A supplier of drive parts to robot builders needs a frameless brushless motor for compact robot joints. Its customers build their own joints round the motor. They supply the housing, shaft, bearings, reducer, brake and drive, so they want only two loose rings, a stator and a rotor, which drop into a machined housing and onto a hub.

Joints start, stop and hold position many times a minute. The drive needs 5 V rotor position signals from standstill, and a winding temperature signal. Grease from the reducer can reach the motor, which has no cover of its own. Customers fit the rotor by hand on a guide, and their bearings and machining let the hub sit slightly off the housing's centre.

The maker is a small electric motor works. It has no hand winders to spare, and tooling for the whole motor must stay under €70,000.

| Item | Target or limit |
|---|---|
| Supply | 48 V DC |
| Continuous torque | 1.2 N m, turning, up to 3,500 rpm |
| Peak torque | 3.6 N m, 1 s in every 25 s |
| Top speed | 4,000 rpm |
| Stator seat | 85 mm js9; the housing's shoulder beside it is open to 81.5 mm |
| Rotor hub | 52 mm h7 |
| Rotor off the stator's centre, from the joint's machining, fits and bearings | up to 0.15 mm |
| Stator length over everything | 30 mm at most |
| Mass, both rings | 450 g at most |
| Surroundings | −20 to 50 °C |
| Winding insulation | withstand test to IEC 60034-1 |
| Volume | 3,000 a year |
| Factory cost | €120 at most |

**Design reasoning**

**16.5 mm from hub to housing**

The hub and the seat fix the layout: the rotor runs inside, and everything shares the 16.5 mm of radius between 26 and 42.5 mm. Torque grows with the square of the gap radius, so I want the gap far out, but the winding needs depth too. I put the stator bore at 59.6 mm.

For a winding cooled through its housing I allow about 17 kPa of shear in the gap. The core must then be 1.2 / (2π × 0.0298² × 17,000) = 12.7 mm long. Thirty-seven sheets of 0.35 mm give 12.95 mm.

Next is the pole count. Twelve teeth and ten poles would mean fewer coils. But with a gap field peaking at 0.9 T, half a pole's flux is 0.9 × 29.8 / 5 = 5.4 T·mm. At 1.7 T that needs 3.2 mm of steel behind the magnets. There are only 3.8 mm between hub and bore, and after the air gap almost nothing is left for a magnet. Twenty poles halve the flux, so I take 18 teeth and 20 poles. The price is 667 Hz at 4,000 rpm, which calls for thin electrical steel, M270-35A.

The rotor ring is S355 with twenty flats, 54.5 mm across. Its wall is 1.25 mm under the middle of each magnet, where little flux runs along it, and 1.59 mm at the corners between magnets, where most does. There it carries 2.7 / 1.59 = 1.7 T. Ferritic stainless saturates at about 1.5 T, so I use plain steel and nickel plate it.

Each NdFeB magnet is 8 mm wide and 2 mm thick, with a crowned face, on 0.1 mm of glue. At 4,000 rpm it pulls outward with 0.00235 kg × 0.0282 m × 419² = 12 N, over 190 mm² of glue. That is 0.06 MPa, against several MPa for toughened acrylic even when hot, so I leave out a retaining sleeve, which would use up air gap and money.

The crown of the magnets turns at 58.7 mm, which leaves a gap of 0.45 mm. Flats, magnets and glue take 0.03 mm each, and the seat's run-out 0.025. I reserve 0.165 for the joint, a little over the brief's 0.15. At worst 0.17 mm is left.

**Winding without hands**

A one-piece core is the obvious choice, but its slots open only 0.9 mm to the bore. The wire passes; a winding needle round it doesn't. Wider openings would let the needle in, but cost magnet flux. The disc punched from the bore, 2,790 mm², would also be larger than the steel kept.

So I split the core into 18 T-shaped segments, each wound from outside. One small die makes every sheet, 666 a motor and two million a year. A round dovetail in the yoke hooks each segment to the next. Its head catches 0.18 mm a side, so the ring holds itself together before it is potted.

Eighteen separate coils would leave 36 wire ends to solder. I wind three neighbouring teeth with one wire, the middle one in reverse, and have twelve. That makes six groups, two to a phase, in a star.

Each coil has 26 turns of 0.7 mm copper wire, in layers of 10, 8 and 8. With opposite groups in parallel, the torque constant is 3/√2 × 2 × 78 × 0.945 × 0.9 × 0.0298 × 0.01295 = 0.11 N m/A, so 1.2 N m takes 11 A. Between lines the motor makes 0.109 / √3 × 419 = 26 V at 4,000 rpm. A 48 V drive gives 48 / √2 = 34 V. In series the groups would make 53 V.

Each wire carries 5.5 A, or 14 A/mm². That is high, and bearable only if the heat gets out. Copper loss is 3 × 11² × 0.083 Ω = 30 W cold and about 40 W hot. With the iron I expect 50 W.

A laminate of aramid and polyester, 0.2 mm thick and listed as PET, lines the slots, and glass-filled PPS caps cover the ends of each stack. The film runs 0.8 mm past the steel and laps over the caps, so the wire crosses no bare edge. The caps are moulded. Those at the board end have three posts each, and two of them also a key. One mould with changed inserts makes all three kinds, which spares two tools.

**One board for joints and sensors**

Loose links between twelve wire ends would be handwork. A ring-shaped FR4 board, 80 mm outside and 61 inside, takes all twelve in plated holes; copper arcs in it join the paired groups and the star point. It lies on the caps' posts, 6.8 mm above the core, clear of the wires that cross below.

The same board carries three Hall sensors, which hang under its inner edge and read the magnets directly. That is why the rotor is 24 mm long and not 13: it starts flush with the stator's plain end and runs on past the sensors. The sensors stand 30° apart, which is 300 electrical degrees. Turning the middle one round makes that 120. The two keys stand in notches in the board's rim with 0.05 mm of play a side, about 0.7 electrical degrees if the board is centred, which the soldering jig must see to.

A thermistor hangs between two coils' ends. The joint's builder solders three phase leads to the board and plugs the sensor lead into a five-way socket. The thermistor has solder pads of its own.

**Closing the ring**

Varnish would keep grease off the wire, but leave air round the end turns and only the solder joints to hold the board. I cast the wound ring in filled epoxy, which the program lists as bakelite, then turn it to 81 mm, which clears the housing's shoulder and bares a 2 mm steel ledge at each end.

Eighteen joints can't give a js9 seat as stamped. The sheets therefore carry 0.4 mm of stock on their backs. The bore is cut clean after potting, and the seat is ground on an arbor in that bore, so the two share an axis. Retaining compound holds the seat: peak torque puts 85 N on 3,460 mm², or 0.02 MPa, a small fraction of such a compound's strength, and no keyway is needed.

The order follows:

1. Bond the stacks; add caps and film.
2. Wind in threes, with the segments held apart on their links, and slide them together.
3. Close the ring from six groups.
4. Lower the populated board over the wire ends and solder it.
5. Test the winding, pot, turn, bore and grind.
6. Glue the magnets on in a jig.

Nothing inside the resin can be repaired, so the electrical test comes before potting.

**Check against the brief**

- Supply, 48 V: met without load; 26 V of back-EMF at top speed against 34 V available.
- 1.2 N m up to 3,500 rpm: calculated at 11 A; the winding's inductive drop has still to be added to 23 V of back-EMF; to be tested.
- 3.6 N m for 1 s in 25: estimated at 37 A, since the steel begins to saturate; to be tested. At standstill one phase can carry the crest, 52 A, which is 10.5 A rms over 25 s with no current in between. That is only 5% under the 11 A limit, on an estimate, and leaves about 0.3 N m for holding between peaks, or 0.9 N m if the motor turns throughout, peaks included. The buyer must say whether the duty needs more; if so, the core must grow longer. Peak torque should hold only to about 2,600 rpm.
- 4,000 rpm: voltage and glue allow it; to be tested.
- Seat, shoulder and hub: met, with 85 js9, 81 mm resin and a 52 H8 bore.
- Rotor off centre by 0.15 mm: met; at least 0.17 mm of the gap is left.
- Fitting by hand: the rotor slides in from the board's side; the magnets' pull, which the guide must bear, is still to be worked out.
- Length: met, 26.95 mm of 30 over the socket.
- Mass: met, 386 g of 450.
- −20 to 50 °C: to be tested. The drive must cut out at 105 °C, for the socket and magnets, so at 50 °C the joint has 55 K in which to shed 50 W.
- Position and temperature signals: fitted; the Hall timing is to be tested on every motor.
- Grease: the winding is sealed in resin, but the board's top, with its solder joints and socket, is bare. It needs a coating once the leads are on, which isn't in the model yet; to be tested.
- Insulation: to be tested on every finished motor too, as IEC 60034-1 asks.
- 3,000 a year: the dies, moulds and machine winding are chosen for it; capacity is to be tested in a first run.
- Cost and tooling: not costed; both need quotes against €120 and €70,000 before release. One sheet die, a shared cap mould, twelve joints and no magnet sleeve serve them.

There are weak spots. Continuous torque at standstill is only 1.2 / √2 = 0.85 N m, because one phase may carry the crest all the time. The thermistor follows the stator's mean heat and can miss that phase, so the drive must limit each phase's I²t as well. And nearly 11 mm of every magnet lies beyond the core; the 6.75 mm at the board's end is the price of reading the rotor without a separate sensor ring.

design.py (build123d, millimetres) builds the pieces and their assembly, and ends with product, the parts list, where each made piece names the folder of its shop programs. Its other words: bodies: what moves as one, the first standing still; joins: how the copies of a body hold; joints: a tree, each at 0 in the pose drawn; flexible: thin and springy; order: each copy with the way it comes from, and how far; show: about six seconds of the product at work; stands: false if it is held, hung or bolted down; mounted: what a wall, door or bench holds; comes_out: pulls right out; hosted: borne by the machine named in part_of; part_of: the larger machine; in_place: wound, tied or threaded where it sits; yearly: how many are made in a year; spec: the ratings, loads, sizes and flows of such a product; drives: what moves each axis; tolerances: datums, sizes and fits that matter, by piece.

FILE: design.py
"""Frameless brushless motor, 85 mm seat, 13 mm core: 18 teeth, 20 poles, 48 V.

Stator pieces are built about the motor's axis, Z: z = 0 is the core's plain end, the board lies above, and the first group's middle tooth lies along +X.
"""
import math

from build123d import *


# Core
SEAT_D = 85  # js9, for the joint's housing; ground after potting, on an arbor in the bore
SEAT_STOCK = 0.4  # a side, for that grinding
BORE_D = 59.6  # H9; bored clean after potting
TEETH = 18
TOOTH_PITCH = 360 / TEETH
SHEET = 0.35
SHEETS = 37
CORE_L = SHEETS * SHEET
SLOT_OPENING = 0.9
SHOE_TIP, SHOE_BACK_W = 29.9, 7.4  # where the shoe's tips begin to slope, from the axis, and its width at the back
TOOTH_W = 5
SHOE_BACK, YOKE_FRONT = 31, 39.2  # the slot's two flat ends, from the axis
SLOT_CORNER, SHEET_CORNER = 0.4, 0.2
TONGUE_AT, TONGUE_R, TONGUE_NECK, TONGUE_OUT = 41.2, 0.6, 0.8, 0.75  # the round dovetail between segments; its head catches 0.18 a side
TONGUE_PLAY = 0.02  # the groove is so much wider all round, and lies so much deeper, so that its lips hold the joint shut within 0.01
KEY_AT, KEY_L, KEY_W = 39.5, 1.8, 1  # the slot that lines up a stack and takes the insulators' pegs, behind the tooth's root

# Insulation
FILM = 0.2
LINER_LEGS = (3.6, 6.5)  # how far from the tooth's middle the liner reaches on shoe and yoke
LINER_LAP = 0.8  # it stands past the stack at both ends, and laps over the insulators
LINER_L = CORE_L + 2 * LINER_LAP
WINDOW = (SHOE_BACK + FILM, YOKE_FRONT - FILM)
BOBBIN_W = TOOTH_W + 2 * FILM
CAP_T, CAP_EDGE = 0.8, 0.5
BRIDGE_H = LINER_LAP + CAP_EDGE
CAP_GAP = 0.1  # to the joint with the next segment
FLANGE_H, FLANGE_T = 3.4, 0.8
FLANGES = ((SHOE_BACK - FLANGE_T / 2, 9.6), (YOKE_FRONT + FLANGE_T / 2, 6.4))  # on the shoe and on the yoke: the middle, from the axis, and the width
PEG_L, PEG_PLAY, PEG_LEAD = 1.4, 0.06, 0.2
LUG_L, LUG_INSIDE, LUG_PLAY, LUG_DRAFT = 1.2, 3.9, 0.05, 2  # two lugs straddle the shoe, and keep the insulator from turning on its peg
POST_T = 0.9
POSTS = (*((SHOE_BACK - POST_T / 2, y, 1.2) for y in (-3.7, 3.7)), (YOKE_FRONT + POST_T / 2, 0, 2.8))  # they carry the board's two edges: x, y and width
BOARD_KEY_W, BOARD_KEY_T, BOARD_KEY_H, BOARD_KEY_LEAD = 1.9, 0.7, 1.4, 0.2
BOARD_KEY_ANGLES = (120, 180)  # two keys place and clock the board, and with it the Hall sensors
DRAFT = 0.5

# Winding
COPPER_D = 0.7
WIRE_D = 0.76  # the most that this wire has over its enamel; the ends, stripped for soldering, are drawn as thick as the rest
WIRE_PITCH = 0.77
PLACES = 10  # wires side by side in the first layer
LAYERS = 3
COIL_START = (sum(WINDOW) - PLACES * WIRE_PITCH) / 2
SENSES = (1, -1, 1)  # the middle coil of a group is wound in reverse
GROUPS = TEETH // len(SENSES)
GROUP_PITCH = 360 / GROUPS
LINK_Z, LEAD_Z, LEAD_BEND = CORE_L + 4.5, CORE_L + 5.4, 1.2

# Potting: cast full, then turned and bored to these sizes
RESIN_D = 81
FOOT_R, FOOT_ANGLE, FOOT_STEP = RESIN_D / 2, 7.5, 0.35  # the insulators' feet, which the turning bares
RESIN_PLAIN, RESIN_BOARD = 4.2, 6.8  # heights over the core's two ends
RESIN_EDGE = 0.5
LEAD_ROOM = WIRE_D + 0.06  # across, round the wire

# Board
BOARD_D, BOARD_BORE, BOARD_T = 80, 61, 1.6
BOARD_Z = CORE_L + RESIN_BOARD
BOARD_TOP = BOARD_Z + BOARD_T
JOINT_R, JOINT_HOLE, JOINT_D, JOINT_H = 34.7, 1.1, 3.8, 0.9
WIRE_END = BOARD_TOP + 1
STAR_ANGLES = [GROUP_PITCH * g - TOOTH_PITCH for g in range(GROUPS)]
PHASE_ANGLES = [GROUP_PITCH * g + TOOTH_PITCH for g in range(GROUPS)]
TAB_ANGLE, TAB_HOLES, TAB_HOLE_D, TAB_STEP = -21, 5, 0.6, 1.6  # what is left of the panel's break-off tab; the step in degrees
NOTCH_W, NOTCH_DEPTH, NOTCH_CORNER = 2, 1, 0.5  # in the rim, for the insulators' keys
HALL_R, HALL_STEP = 32, 30  # 300 electrical degrees apart; the middle one faces outward, which makes it 120
HALL_ANGLES = [GROUP_PITCH + HALL_STEP * k for k in range(3)]  # the first over the middle of a group: neutral timing both ways
HALL_TURNS = (0, 180, 0)
HALL_W, HALL_H, HALL_FRONT, HALL_BACK, HALL_BEVEL = 4, 3, 0.97, 0.55, 0.75  # TO-92S
HALL_PITCH, HALL_LEG, HALL_HOLE = 1.27, 0.4, 0.75
LEG_PROUD = 0.3
NTC_R, NTC_ANGLE = 35.5, -90  # the bead hangs between the end turns of two phases
NTC_D, NTC_L, NTC_DROP, NTC_PITCH, NTC_LEG, NTC_HOLE = 2.2, 3, 2.4, 1.5, 0.3, 0.6
SOCKET_R, SOCKET_ANGLE = 33.7, -8
SOCKET_L, SOCKET_W, SOCKET_H, SOCKET_WALL, SOCKET_FLOOR = 7.8, 4.5, 1.4, 0.7, 0.3  # Molex Pico-EZmate, 5 ways
SOCKET_WAYS, SOCKET_PITCH, SOCKET_PIN = 5, 1.2, 0.3

# Rotor
ROTOR_BORE = 52  # H8, for the joint's hub
ROTOR_L = 24
ROTOR_FLATS = 54.5  # across the flats under the magnets; low-carbon steel, as a stainless wall this thin saturates
FLAT_TOLERANCE = 0.03  # plus or minus, from the bore's axis; magnet and glue are held to the same
ROTOR_LEAD = 0.3
POLES = 20
POLE_PITCH = 360 / POLES
MAGNET_W, MAGNET_T, MAGNET_L, MAGNET_CROWN, MAGNET_EDGE = 8, 2, 23.8, 8, 0.25
GLUE = 0.1  # thick enough to take up the unlike growth of magnet and steel
TOP_RPM = 4000

STATOR_TURN = 51
ROTOR_OUT = 28
AXIS_Z = SEAT_D / 2
ROTOR_TRAVEL = ROTOR_OUT + BOARD_TOP + RESIN_PLAIN  # home, on the hub's shoulder, it is flush with the plain end and passes the Hall sensors


def polar(r, angle):
    return Vector(r, 0).rotate(Axis.Z, angle)


def at_polar(r, angle, z=0):
    """A place at that radius and angle, its X pointing outward."""
    return Rot(0, 0, angle) * Pos(r, 0, z)


def sector(r, angle, middle=0):
    with BuildSketch() as s:
        with BuildLine():
            a, b = polar(r, middle - angle / 2), polar(r, middle + angle / 2)
            Polyline(a, (0, 0), b)
            ThreePointArc(a, polar(r, middle), b)
        make_face()
    return s.sketch


def shoe(back):
    """A tooth's shoe between its two slot openings, out to that distance from the axis; the bore is still to be cut from it."""
    half = math.radians(TOOTH_PITCH / 2)
    tip = SLOT_OPENING / 2 / math.sin(half)
    side = (SHOE_TIP - tip) * math.tan(half)
    with BuildSketch() as s:
        Polygon((tip, 0), (SHOE_TIP, -side), (back, -SHOE_BACK_W / 2), (back, SHOE_BACK_W / 2), (SHOE_TIP, side), align=None)
    return s.sketch


def dovetail(play):
    """A round head on a neck, standing on the joint's face toward +Y; with play, the groove for it."""
    with BuildSketch() as s:
        Rectangle(TONGUE_NECK + 2 * play, 2 * TONGUE_OUT)
        with Locations((0, TONGUE_OUT + play)):
            Circle(TONGUE_R + play)
    return s.sketch


def stamped_sheet():
    """The sheet as it leaves the die, with the grinding stock on its back."""
    half = TOOTH_PITCH / 2
    tongue, groove = dovetail(0), dovetail(TONGUE_PLAY)
    with BuildSketch() as sheet:
        # yoke
        add(sector(SEAT_D / 2 + SEAT_STOCK, TOOTH_PITCH))
        Rectangle(2 * YOKE_FRONT, SEAT_D, mode=Mode.SUBTRACT)
        # tooth and shoe
        with Locations((SHOE_BACK, 0)):
            Rectangle(YOKE_FRONT - SHOE_BACK, TOOTH_W, align=(Align.MIN, Align.CENTER))
        add(shoe(SHOE_BACK))
        Circle(BORE_D / 2, mode=Mode.SUBTRACT)
        # tongue and groove
        with Locations(at_polar(TONGUE_AT, half)):
            add(tongue)
        with Locations(at_polar(TONGUE_AT, -half)):
            add(groove, mode=Mode.SUBTRACT)
        roots = sheet.vertices().filter_by(lambda v: abs(abs(v.Y) - TOOTH_W / 2) < 1e-3)
        corners = [v for v in sheet.vertices() if abs(v.Y) > TOOTH_W / 2 + SLOT_CORNER and v.X > BORE_D / 2]
        fillet(corners, SHEET_CORNER)
        fillet([v for v in sheet.vertices() if any((Vector(v) - Vector(r)).length < 1e-3 for r in roots)], SLOT_CORNER)
        with Locations((KEY_AT, 0)):
            SlotOverall(KEY_L, KEY_W, mode=Mode.SUBTRACT)
    return sheet.sketch


def make_lamination():
    sheet = stamped_sheet()
    with BuildPart() as part:
        with BuildSketch():
            add(sheet)
            # the ground seat
            Circle(SEAT_D / 2, mode=Mode.INTERSECT)
        extrude(amount=SHEET)
    return part.part


def yoke_plate(gap, front, feet):
    """The insulator's plate on the yoke, with one whole foot and two halves."""
    with BuildSketch() as s:
        Circle(FOOT_R - FOOT_STEP)
        for middle in (-TOOTH_PITCH / 2, 0, TOOTH_PITCH / 2):
            add(sector(feet, FOOT_ANGLE, middle))
        with Locations((gap / math.sin(math.radians(TOOTH_PITCH / 2)), 0)):
            add(sector(SEAT_D, TOOTH_PITCH), mode=Mode.INTERSECT)
        Rectangle(2 * front, SEAT_D, mode=Mode.SUBTRACT)
    return s.sketch


def make_insulator():
    """The cap on a stack's plain end. It is flush with the slot's walls, so that the liners lap over it."""
    plate, steel = yoke_plate(CAP_GAP, YOKE_FRONT, FOOT_R), offset(shoe(SHOE_BACK), LUG_PLAY, kind=Kind.INTERSECTION)
    (shoe_flange, shoe_flange_w), _ = FLANGES
    with BuildPart() as part:
        # bridge over the tooth, rounded for the wire
        with BuildSketch(Plane.YZ.offset(shoe_flange)) as bridge:
            Rectangle(TOOTH_W, BRIDGE_H, align=(Align.CENTER, Align.MIN))
            fillet(bridge.vertices().group_by(Axis.Y)[-1], CAP_EDGE)
        extrude(amount=FLANGES[1][0] - shoe_flange)
        # plates on yoke and shoe
        with BuildSketch():
            add(plate)
            with Locations((shoe_flange, 0)):
                Rectangle(FLANGE_T, shoe_flange_w)
        extrude(amount=CAP_T)
        # the two flanges that the end turns lie between
        with BuildSketch(Plane.XY.offset(CAP_T)):
            for x, width in FLANGES:
                with Locations((x, 0)):
                    Rectangle(FLANGE_T, width)
        extrude(amount=FLANGE_H - CAP_T, taper=DRAFT)
        # peg
        with BuildSketch():
            with Locations((KEY_AT, 0)):
                SlotOverall(KEY_L - 2 * PEG_PLAY, KEY_W - 2 * PEG_PLAY)
        extrude(amount=-PEG_L)
        chamfer(part.edges().group_by(Axis.Z)[0], PEG_LEAD)
        # lugs, behind the shoe's two slopes
        with BuildSketch():
            with Locations((shoe_flange, 0)):
                Rectangle(FLANGE_T, shoe_flange_w)
                Rectangle(FLANGE_T, 2 * LUG_INSIDE, mode=Mode.SUBTRACT)
            add(steel, mode=Mode.SUBTRACT)
        extrude(amount=LUG_L, dir=(0, 0, -1), taper=LUG_DRAFT)
    return part.part


def make_post_insulator():
    """The cap on a stack's board end."""
    cap = make_insulator()
    with BuildPart() as part:
        add(cap)
        with BuildSketch(Plane.XY.offset(CAP_T)) as posts:
            for x, y, width in POSTS:
                with Locations((x, y)):
                    Rectangle(POST_T, width)
        extrude(amount=RESIN_BOARD - CAP_T, taper=DRAFT)
        extrude(posts.sketch, amount=-CAP_T)
    return part.part


def make_key_insulator():
    """The same, with a key for a notch in the board's rim."""
    cap = make_post_insulator()
    with BuildPart() as part:
        add(cap)
        with BuildSketch(Plane.XY.offset(RESIN_BOARD)):
            with Locations(POSTS[-1][:2]):
                SlotOverall(BOARD_KEY_W, BOARD_KEY_T, rotation=90)
        extrude(amount=BOARD_KEY_H)
        chamfer(part.edges().group_by(Axis.Z)[-1], BOARD_KEY_LEAD)
    return part.part


def make_liner():
    """A channel of film on the tooth's +Y flank."""
    flank, (on_shoe, on_yoke) = TOOTH_W / 2, LINER_LEGS
    with BuildPart() as part:
        with BuildSketch() as s:
            Polygon((SHOE_BACK, on_shoe), (SHOE_BACK, flank), (YOKE_FRONT, flank), (YOKE_FRONT, on_yoke), (WINDOW[1], on_yoke), (WINDOW[1], flank + FILM), (WINDOW[0], flank + FILM), (WINDOW[0], on_shoe), align=None)
            fillet(s.vertices().group_by(Axis.Y)[1], SLOT_CORNER - FILM)
            fillet(s.vertices().group_by(Axis.Y)[0], SLOT_CORNER)
        extrude(amount=LINER_L)
    return part.part


def coil_corners(sense):
    """The corners of one coil's wire, each with its radius, from the first turn going down to the last coming up.
    Each turn steps on across the board end; the wire climbs to the next layer across the plain end."""
    first = range(PLACES)
    turns = [(p, 0) for p in first] + [(p, 1) for p in first[-2:0:-1]] + [(p, 2) for p in first[2:]]
    x = lambda place: COIL_START + WIRE_PITCH * (place + 0.5)
    off = lambda layer: WIRE_PITCH * (layer + 0.5)
    corners = []
    for (place, layer), (next_place, next_layer) in zip(turns, [*turns[1:], (None, LAYERS - 1)]):
        down, up = sense * (BOBBIN_W / 2 + off(layer)), -sense * (BOBBIN_W / 2 + off(next_layer))
        low, high = -BRIDGE_H - off(layer), CORE_L + BRIDGE_H + off(next_layer)
        corners += [(Vector(x(place), y, low), CAP_EDGE + off(layer)) for y in (down, up)]
        if next_place is not None:
            corners += [(p, CAP_EDGE + off(next_layer)) for p in (Vector(x(place), up, high), Vector(x(next_place), -up, high))]
    return corners


def group_corners():
    """One wire from the star joint through three coils to the phase joint."""
    def raised(point, z):
        return Vector(point.X, point.Y, z), LEAD_BEND

    star, phase = polar(JOINT_R, STAR_ANGLES[0]), polar(JOINT_R, PHASE_ANGLES[0])
    corners = [raised(star, WIRE_END), raised(star, LEAD_Z)]
    levels = (LEAD_Z, LINK_Z, LINK_Z, LEAD_Z)
    for k, sense in enumerate(SENSES):
        coil = [(p.rotate(Axis.Z, (k - 1) * TOOTH_PITCH), r) for p, r in coil_corners(sense)]
        corners += [raised(coil[0][0], levels[k]), *coil, raised(coil[-1][0], levels[k + 1])]
    return corners + [raised(phase, LEAD_Z), raised(phase, WIRE_END)]


def wire_solid(corners, d):
    """Round wire along straights, bent at each corner to its radius."""
    with BuildPart() as part:
        with BuildLine() as path:
            edges, here = [], corners[0][0]
            for (before, _), (corner, r), (after, _) in zip(corners, corners[1:], corners[2:]):
                back, on = (before - corner).normalized(), (after - corner).normalized()
                half = math.radians(back.get_angle(on) / 2)
                start, end = corner + back * r / math.tan(half), corner + on * r / math.tan(half)
                middle = corner + (back + on).normalized() * r * (1 / math.sin(half) - 1)
                edges += [Edge.make_line(here, start), Edge.make_three_point_arc(start, middle, end)]
                here = end
            add([*edges, Edge.make_line(here, corners[-1][0])])
        with BuildSketch(Plane(corners[0][0], z_dir=corners[1][0] - corners[0][0])):
            Circle(d / 2)
        sweep(path=path.wire())
    return part.part


def make_coil_group():
    return wire_solid(group_corners(), WIRE_D)


def make_hall_sensor():
    """Hangs from z = 0, its marked face toward -X."""
    with BuildPart() as part:
        with BuildSketch() as s:
            with Locations((HALL_BACK, 0)):
                Rectangle(HALL_FRONT + HALL_BACK, HALL_W, align=(Align.MAX, Align.CENTER))
            chamfer(s.vertices().group_by(Axis.X)[0], HALL_BEVEL)
        extrude(amount=-HALL_H)
        with BuildSketch():
            with GridLocations(0, HALL_PITCH, 1, 3):
                Rectangle(HALL_LEG, HALL_LEG)
        extrude(amount=BOARD_T + LEG_PROUD)
    return part.part


def make_thermistor():
    """A bead on two legs, hanging from z = 0."""
    with BuildPart() as part:
        with Locations((0, 0, -NTC_DROP)):
            Cylinder(NTC_D / 2, NTC_L, align=(Align.CENTER, Align.CENTER, Align.MAX))
        fillet(part.edges().group_by(Axis.Z)[0], NTC_D / 3)
        with BuildSketch(Plane.XY.offset(-NTC_DROP)):
            with GridLocations(NTC_PITCH, 0, 2, 1):
                Circle(NTC_LEG / 2)
        extrude(amount=NTC_DROP + BOARD_T + LEG_PROUD)
    return part.part


def make_socket():
    """Its plug is pressed in from above, and the leads leave toward +X."""
    with BuildPart() as part:
        with BuildSketch():
            Rectangle(SOCKET_W, SOCKET_L)
        extrude(amount=SOCKET_H)
        with BuildSketch(Plane.XY.offset(SOCKET_FLOOR)):
            with Locations((SOCKET_WALL, 0)):
                Rectangle(SOCKET_W, SOCKET_L - 2 * SOCKET_WALL)
        extrude(amount=SOCKET_H, mode=Mode.SUBTRACT)
        with BuildSketch(Plane.XY.offset(SOCKET_FLOOR)):
            with Locations((SOCKET_WALL - SOCKET_W / 2, 0)), GridLocations(0, SOCKET_PITCH, 1, SOCKET_WAYS):
                Rectangle(SOCKET_PITCH, SOCKET_PIN, align=(Align.MIN, Align.CENTER))
        extrude(amount=SOCKET_H - 2 * SOCKET_FLOOR)
    return part.part


def make_solder_joint():
    """A dome on the pad, and what runs down the hole round the wire."""
    with BuildPart() as part:
        with BuildSketch(Plane.XZ):
            with BuildLine():
                top, rim = (COPPER_D / 2, JOINT_H), (JOINT_D / 2, 0)
                Polyline(top, (COPPER_D / 2, -BOARD_T), (JOINT_HOLE / 2, -BOARD_T), (JOINT_HOLE / 2, 0), rim)
                TangentArc(top, rim, tangent=(1, -0.1))
            make_face()
        revolve(axis=Axis.Z)
    return part.part


HALL_PLACES = [at_polar(HALL_R, angle) * Rot(0, 0, turn) for angle, turn in zip(HALL_ANGLES, HALL_TURNS)]
NTC_PLACE = at_polar(NTC_R, NTC_ANGLE)
SOCKET_PLACE = at_polar(SOCKET_R, SOCKET_ANGLE)
JOINT_PLACES = [at_polar(JOINT_R, angle) for pair in zip(STAR_ANGLES, PHASE_ANGLES) for angle in pair]
NOTCH_PLACES = [at_polar(BOARD_D / 2, angle) for angle in BOARD_KEY_ANGLES]
TAB_PLACES = [at_polar(BOARD_D / 2, TAB_ANGLE + TAB_STEP * (k - TAB_HOLES // 2)) for k in range(TAB_HOLES)]


def make_board():
    with BuildPart() as part:
        with BuildSketch():
            Circle(BOARD_D / 2)
            Circle(BOARD_BORE / 2, mode=Mode.SUBTRACT)
            with Locations(*TAB_PLACES):
                Circle(TAB_HOLE_D / 2, mode=Mode.SUBTRACT)
            with Locations(*NOTCH_PLACES):
                RectangleRounded(2 * NOTCH_DEPTH, NOTCH_W, NOTCH_CORNER, mode=Mode.SUBTRACT)
            with Locations(*JOINT_PLACES):
                Circle(JOINT_HOLE / 2, mode=Mode.SUBTRACT)
            with Locations(*HALL_PLACES), GridLocations(0, HALL_PITCH, 1, 3):
                Circle(HALL_HOLE / 2, mode=Mode.SUBTRACT)
            with Locations(NTC_PLACE), GridLocations(NTC_PITCH, 0, 2, 1):
                Circle(NTC_HOLE / 2, mode=Mode.SUBTRACT)
        extrude(amount=BOARD_T)
    return part.part


def wound_tooth():
    """The room that a tooth takes with its coil and insulators; the resin between the turns is left out."""
    (_, shoe_flange_w), (_, yoke_flange_w) = FLANGES
    build = LAYERS * WIRE_PITCH
    from_x, on_z = (Align.MIN, Align.CENTER, Align.CENTER), (Align.CENTER, Align.CENTER, Align.MIN)
    with BuildPart() as part:
        with BuildSketch(Plane.YZ.offset(WINDOW[0])):
            with Locations((0, CORE_L / 2)):
                RectangleRounded(BOBBIN_W + 2 * build, CORE_L + 2 * (BRIDGE_H + build), CAP_EDGE + build)
        extrude(amount=WINDOW[1] - WINDOW[0])
        # flanges and lugs, with the liner's ends
        with Locations((WINDOW[1], 0, CORE_L / 2)):
            Box(FILM + FLANGE_T, yoke_flange_w, CORE_L + 2 * FLANGE_H, align=from_x)
        with Locations(*((SHOE_BACK - FLANGE_T, 0, z) for z in ((LUG_L - FLANGE_H) / 2, CORE_L - (LUG_L - FLANGE_H) / 2))):
            Box(FLANGE_T + FILM, shoe_flange_w, FLANGE_H + LUG_L, align=from_x)
        for x, y, width in POSTS:
            with Locations((x, y, CORE_L)):
                Box(POST_T, width, RESIN_BOARD, align=on_z)
        with BuildSketch():
            add(shoe(WINDOW[0]))
            Circle(BORE_D / 2, mode=Mode.SUBTRACT)
        extrude(amount=CORE_L)
    return part.part


def yoke_room():
    """The room that the yoke takes, with the insulators' plates on its ends."""
    plate = yoke_plate(0, WINDOW[1], FOOT_R + FOOT_STEP / 2)
    with BuildPart() as part:
        with BuildSketch():
            Circle(SEAT_D / 2)
            RegularPolygon(WINDOW[1], TEETH, major_radius=False, rotation=TOOTH_PITCH / 2, mode=Mode.SUBTRACT)
        extrude(amount=CORE_L)
        with BuildSketch(Plane.XY.offset(-CAP_T), Plane.XY.offset(CORE_L)):
            with PolarLocations(0, TEETH):
                add(plate)
        extrude(amount=CAP_T)
    return part.part


def group_leads():
    """The runs of a group's wire that lie outside its coils."""
    corners = group_corners()
    high = [k for k, (p, _) in enumerate(corners) if p.Z >= LINK_Z]
    runs = [[k] for k in high[:1]]
    for k in high[1:]:
        runs[-1].append(k) if k == runs[-1][-1] + 1 else runs.append([k])
    into_coil = lambda k: [(Vector(corners[k][0].X, corners[k][0].Y, CORE_L - 1), 0)] if 0 <= k < len(corners) else []
    return [wire_solid([*into_coil(run[0] - 1), *(corners[k] for k in run), *into_coil(run[-1] + 1)], LEAD_ROOM) for run in runs]


def potted(body):
    """That ring of resin, less all that lies in it."""
    yoke, tooth, leads = yoke_room(), wound_tooth(), group_leads()
    hall, bead = make_hall_sensor(), make_thermistor()
    with BuildPart() as part:
        add(body)
        add(yoke, mode=Mode.SUBTRACT)
        with PolarLocations(0, TEETH):
            add(tooth, mode=Mode.SUBTRACT)
        for lead in leads:
            with PolarLocations(0, GROUPS):
                add(lead, mode=Mode.SUBTRACT)
        with Locations((0, 0, BOARD_Z)):
            with Locations(*HALL_PLACES):
                add(hall, mode=Mode.SUBTRACT)
            with Locations(NTC_PLACE):
                add(bead, mode=Mode.SUBTRACT)
    return part.part


def make_potting():
    with BuildPart() as ring:
        with BuildSketch(Plane.XZ) as s:
            with Locations((BORE_D / 2, -RESIN_PLAIN)):
                Rectangle((RESIN_D - BORE_D) / 2, RESIN_PLAIN + BOARD_Z, align=Align.MIN)
            fillet(s.vertices().group_by(Axis.Y)[0], RESIN_EDGE)
        revolve(axis=Axis.Z)
    return potted(ring.part)


def make_rotor_ring():
    with BuildPart() as part:
        with BuildSketch():
            RegularPolygon(ROTOR_FLATS / 2, POLES, major_radius=False)
            Circle(ROTOR_BORE / 2, mode=Mode.SUBTRACT)
        extrude(amount=ROTOR_L)
        chamfer(part.edges().filter_by(GeomType.CIRCLE), ROTOR_LEAD)
    return part.part


def make_magnet():
    """Flat at x = 0, crowned toward +X."""
    with BuildPart() as part:
        with BuildSketch() as s:
            Rectangle(MAGNET_T + 1, MAGNET_W, align=(Align.MIN, Align.CENTER))
            with Locations((MAGNET_T - MAGNET_CROWN, 0)):
                Circle(MAGNET_CROWN, mode=Mode.INTERSECT)
            fillet([v for v in s.vertices() if v.X > 0.1 and abs(v.Y) > 1], MAGNET_EDGE * 2)
        extrude(amount=MAGNET_L / 2, both=True)
        fillet([e for end in (0, -1) for e in part.edges().group_by(Axis.Z)[end] if e.center().X > 0.1], MAGNET_EDGE)
    return part.part


TOOTH_ANGLES = [TOOTH_PITCH * (k - 1) for k in range(TEETH)]
KEY_TEETH = [k for k, angle in enumerate(TOOTH_ANGLES) if angle in BOARD_KEY_ANGLES]
POST_TEETH = [k for k in range(TEETH) if k not in KEY_TEETH]

if __name__ == "__main__":
    def on_axis(x):
        return Plane((x, 0, AXIS_Z), x_dir=(0, -1, 0), z_dir=(-1, 0, 0)).location

    stator, rotor = on_axis(BOARD_TOP) * Rot(0, 0, STATOR_TURN), on_axis(-ROTOR_OUT)
    teeth = [stator * Rot(0, 0, angle) for angle in TOOTH_ANGLES]
    under, over = stator * Pos(0, 0, BOARD_Z), stator * Pos(0, 0, BOARD_TOP)
    flipped = Pos(0, 0, CORE_L) * Rot(180, 0, 0)
    poles = [rotor * at_polar(ROTOR_FLATS / 2 + GLUE, POLE_PITCH * (k + 0.5), ROTOR_L / 2) for k in range(POLES)]
    lamination, liner = make_lamination(), make_liner()
    insulator, post_insulator, key_insulator = make_insulator(), make_post_insulator(), make_key_insulator()
    coil_group, solder_joint, hall_sensor, magnet = make_coil_group(), make_solder_joint(), make_hall_sensor(), make_magnet()
    assembly = Compound(children=[
        *[tooth * Pos(0, 0, SHEET * k) * lamination for tooth in teeth for k in (0, SHEETS - 1)],  # End lamination
        *[tooth * Pos(0, 0, SHEET * k) * lamination for tooth in teeth for k in range(1, SHEETS - 1)],  # Lamination
        *[tooth * Rot(180, 0, 0) * insulator for tooth in teeth],  # Tooth insulator
        *[teeth[k] * Pos(0, 0, CORE_L) * post_insulator for k in POST_TEETH],  # Post insulator
        *[teeth[k] * Pos(0, 0, CORE_L) * key_insulator for k in KEY_TEETH],  # Key insulator
        *[tooth * side * Pos(0, 0, -LINER_LAP) * liner for tooth in teeth for side in (flipped, Pos())],  # Slot liner
        *[stator * Rot(0, 0, GROUP_PITCH * g) * coil_group for g in range(GROUPS)],  # Coil group
        stator * make_potting(),  # Potting-1
        under * make_board(),  # Connection board-1
        *[under * place * hall_sensor for place in HALL_PLACES],  # Hall sensor
        under * NTC_PLACE * make_thermistor(),  # Thermistor-1
        over * SOCKET_PLACE * make_socket(),  # Sensor socket-1
        *[over * place * solder_joint for place in JOINT_PLACES],  # Solder joint
        rotor * make_rotor_ring(),  # Rotor ring-1
        *[pole * magnet for pole in poles[0::2]],  # North magnet
        *[pole * magnet for pole in poles[1::2]],  # South magnet
    ])


def copies(piece, count, first=1):
    return [f"{piece}-{first + k}" for k in range(count)]


def stack(k):
    """The sheets of segment k, from the plain end."""
    ends = copies("End lamination", 2, 2 * k + 1)
    return [ends[0], *copies("Lamination", SHEETS - 2, (SHEETS - 2) * k + 1), ends[1]]


def insulators(k):
    """The caps of segment k: on the plain end, and on the board end."""
    return [f"Tooth insulator-{k + 1}", f"Key insulator-{KEY_TEETH.index(k) + 1}" if k in KEY_TEETH else f"Post insulator-{POST_TEETH.index(k) + 1}"]


def outward(angle):
    """The way out from the axis at that angle, in the product's frame."""
    return [0, -math.cos(math.radians(angle)), math.sin(math.radians(angle))]


BOARD_SIDE, PLAIN_SIDE = [-1, 0, 0], [1, 0, 0]
MAGNETS = [name for pair in zip(copies("North magnet", POLES // 2), copies("South magnet", POLES // 2)) for name in pair]
SENSORS = [*copies("Hall sensor", 3), "Thermistor-1"]
SOLDER = copies("Solder joint", 2 * GROUPS)


def segment_steps(k):
    sheets, caps, liners = stack(k), insulators(k), copies("Slot liner", 2, 2 * k + 1)
    angle = STATOR_TURN + TOOTH_ANGLES[k]
    return {"group": f"segment {k + 1}", "steps": [
        {"put": sheets[:1]},
        *({"put": [sheet], "from": BOARD_SIDE, "travel": 5} for sheet in sheets[1:]),
        {"put": caps[:1], "from": PLAIN_SIDE, "travel": 5},
        {"put": caps[1:], "from": BOARD_SIDE, "travel": 5},
        {"put": liners[:1], "from": outward(angle - 90), "travel": 10},
        {"put": liners[1:], "from": outward(angle + 90), "travel": 10}]}


def group_steps(g):
    first = len(SENSES) * g
    return [*(segment_steps(first + k) for k in range(len(SENSES))), {"group": f"phase group {g + 1}", "steps": [
        {"put": [f"@segment {first + 1}"]},
        *({"put": [f"@segment {first + k}"], "from": BOARD_SIDE, "travel": 22} for k in (2, 3)),
        {"put": [f"Coil group-{g + 1}"], "in_place": "wound"}]}]  # the winder holds the three apart, and their links, 20 long, let them slide together along the tongues after it


# Supply and circuit. The drive, its 48 V rail, fuse, current limit and stop circuit, and all leads with their clamps belong to the joint that takes the motor.
#   Phases: 48 V drive, 11 A rms rated and 37 A peak, soldered to joints U1, V1 and W1. Copper arcs in the board lead on to U2, V2 and W2;
#     each coil group runs from its phase joint to a star joint, and a copper ring ties the six star joints.
#     26 turns a coil, two groups in parallel: 0.11 N m/A and 0.165 ohm between terminals. Rated torque holds to 3500 rpm, peak torque to about 2600.
#   Hall sensors: 5 V, 20 mA from the drive, through the socket: 1 +5 V, 2 ground, 3 to 5 the signals, each with its pull-up and filter, over a ground plane.
#   Thermistor: two solder pads of its own, to the drive's temperature input. The drive is to cut out at 105 C, for the socket's and the magnets' sake.
#     It follows the stator's mean heat, so the drive also limits I2t in each phase: 11 A rms for good, which is 0.85 N m at standstill,
#     and the peak for 1 s in 25.
#   Heat: about 50 W at the rating, through the resin and the core into the joint's housing.
product = {
    "name": "Frameless brushless motor FL-85-13",
    "yearly": 3000,
    "part_of": "robot joint",
    "stands": False,
    "mounted": [stack(k)[SHEETS // 2] for k in range(TEETH)],
    "pieces": {
        "Lamination": {"folder": "lamination", "material": "electrical steel M270-35A", "finish": "#e2e3e8 steel"},  # the bright, bare edge of the sheet
        "End lamination": {"folder": "lamination", "material": "electrical steel M270-35A", "finish": "dark grey steel"},  # the same sheet, seen on its coated face
        "Tooth insulator": {"folder": "tooth_insulator", "material": "PPS-GF40", "finish": "#d8d8d2 plastic"},
        "Post insulator": {"folder": "post_insulator", "material": "PPS-GF40", "finish": "#d8d8d2 plastic"},
        "Key insulator": {"folder": "key_insulator", "material": "PPS-GF40", "finish": "#d8d8d2 plastic"},
        "Slot liner": {"folder": "slot_liner", "material": "PET", "finish": "#efe8d2 plastic"},  # PET stands for a class F laminate of aramid and polyester
        "Coil group": {"folder": "coil_group", "material": "copper", "finish": "copper", "flexible": True},
        "Potting": {"folder": "potting", "material": "bakelite", "finish": "black plastic"},
        "Connection board": {"folder": "connection_board", "material": "FR4", "finish": "#14211f plastic"},
        "Rotor ring": {"folder": "rotor_ring", "material": "structural steel S355", "finish": "#c9c9c8 nickel"},
        "North magnet": {"bought": "NdFeB N45SH loaf magnet 8 x 2 x 23.8, thickness +-0.03, nickel plated, north outward", "material": "steel", "finish": "#eeeeee nickel", "grams": 2.35},
        "South magnet": {"bought": "NdFeB N45SH loaf magnet 8 x 2 x 23.8, thickness +-0.03, nickel plated, south outward", "material": "steel", "finish": "#eeeeee nickel", "grams": 2.35},
        "Hall sensor": {"bought": "Hall latch SS41F, TO-92S, 5 V 6 mA", "finish": "black plastic", "grams": 0.1},
        "Thermistor": {"bought": "NTC thermistor 10 k, glass bead, 250 C", "material": "glass", "finish": "clear", "grams": 0.05},
        "Sensor socket": {"bought": "Molex Pico-EZmate socket 78171-0005, 5 ways, 50 V 2 A", "finish": "#4c5556 plastic", "grams": 0.06},
        "Solder joint": {"bought": "solder SAC305", "material": "tin", "finish": "tin", "grams": 0.05},
    },
    "bodies": {"stator": ["Potting-1"], "rotor": ["Rotor ring-1", *MAGNETS]},
    "joins": [
        *([a, b, "glue"] for k in range(TEETH) for a, b in zip(stack(k), stack(k)[1:])),  # bonding varnish, baked under pressure
        *([stack(k)[end], insulators(k)[end], "glue"] for k in range(TEETH) for end in (0, -1)),  # a tack until coil and resin hold it
        *([stack(k)[SHEETS // 2], f"Slot liner-{2 * k + n}", "glue"] for k in range(TEETH) for n in (1, 2)),
        # The dovetails hook the segments together, and the board lies on the insulators' posts.
        *(["Potting-1", name, "overmould"] for name in [*copies("End lamination", 2 * TEETH), *copies("Coil group", GROUPS), "Connection board-1"]),
        *(["Connection board-1", name, "solder"] for name in [*SENSORS, "Sensor socket-1", *SOLDER]),
        *([f"Coil group-{k // 2 + 1}", name, "solder"] for k, name in enumerate(SOLDER)),
        *(["Rotor ring-1", name, "glue"] for name in MAGNETS),  # toughened acrylic, in a jig that sets spacing and film
    ],
    "joints": [{"name": "rotor", "type": "turn-slide", "on": "stator", "moves": "rotor", "at": [-ROTOR_OUT - ROTOR_L / 2, 0, AXIS_Z], "axis": PLAIN_SIDE,
                "range": {"slide": [0, ROTOR_TRAVEL]}, "hosted": True, "comes_out": True}],
    "drives": [{"joint": "rotor.turn", "by": ["Coil group-1", "North magnet-1"], "rated": 1.2, "peak": 3.6, "speed": TOP_RPM * 6}],
    "order": [
        *(step for g in range(GROUPS) for step in group_steps(g)),
        {"put": ["@phase group 1"]},
        *({"put": [f"@phase group {g + 1}"], "from": BOARD_SIDE, "travel": 30} for g in range(1, GROUPS)),
        {"group": "board", "steps": [
            {"put": ["Connection board-1"]},
            {"put": ["Sensor socket-1"], "from": BOARD_SIDE, "travel": 5},
            {"put": SENSORS, "from": PLAIN_SIDE, "travel": 5}]},
        {"put": ["@board"], "from": BOARD_SIDE, "travel": 12},  # over the wire ends, which a comb holds, onto posts and keys
        {"put": SOLDER, "in_place": "poured"},  # melted on
        {"put": ["Potting-1"], "in_place": "poured"},
        {"group": "rotor", "steps": [
            {"put": ["Rotor ring-1"]},
            *({"put": [name], "from": outward(POLE_PITCH * (k + 0.5)), "travel": 10} for k, name in enumerate(MAGNETS))]},
        {"put": ["@rotor"], "from": BOARD_SIDE, "travel": 30},
    ],
    "show": [{"move": {"rotor.slide": ROTOR_TRAVEL}, "seconds": 1.5}, {"move": {"rotor.turn": 540}, "seconds": 2.5, "steady": True}, {"move": {"rotor.turn": 180}, "seconds": 2}],
    # Of the 0.45 air gap, flats, magnets and glue take 0.09 at worst, the stator's run-out 0.025, and the joint's hub, housing and bearings 0.165; 0.17 is left.
    "tolerances": {
        "Rotor ring": {"general": "ISO 2768-mK", "datums": [[ROTOR_FLATS / 2 - ROTOR_LEAD, 0, 0], [ROTOR_BORE / 2, 0, ROTOR_L / 2]],
                       "features": [{"at": [ROTOR_BORE / 2, 0, ROTOR_L / 2], "size": "H8", "ra": 1.6},
                                    *({"at": list(at_polar(ROTOR_FLATS / 2, POLE_PITCH * (k + 0.5), ROTOR_L / 2).position), "place": FLAT_TOLERANCE} for k in range(POLES))]},
        # bore and seat are gauged on the potted ring
        **{sheet: {"general": "ISO 2768-fH", "datums": [[JOINT_R, 0, 0], [BORE_D / 2, 0, SHEET / 2]],
                   "features": [{"at": [BORE_D / 2, 0, SHEET / 2], "size": "H9"}, {"at": [SEAT_D / 2, 0, SHEET / 2], "size": "js9", "position": 0.05, "ra": 0.8}]}
           for sheet in ("Lamination", "End lamination")}},
    "spec": {"grams": 386, "volts": 48, "watts": 490, "rpm": TOP_RPM, "celsius": [-20, 50]},
}
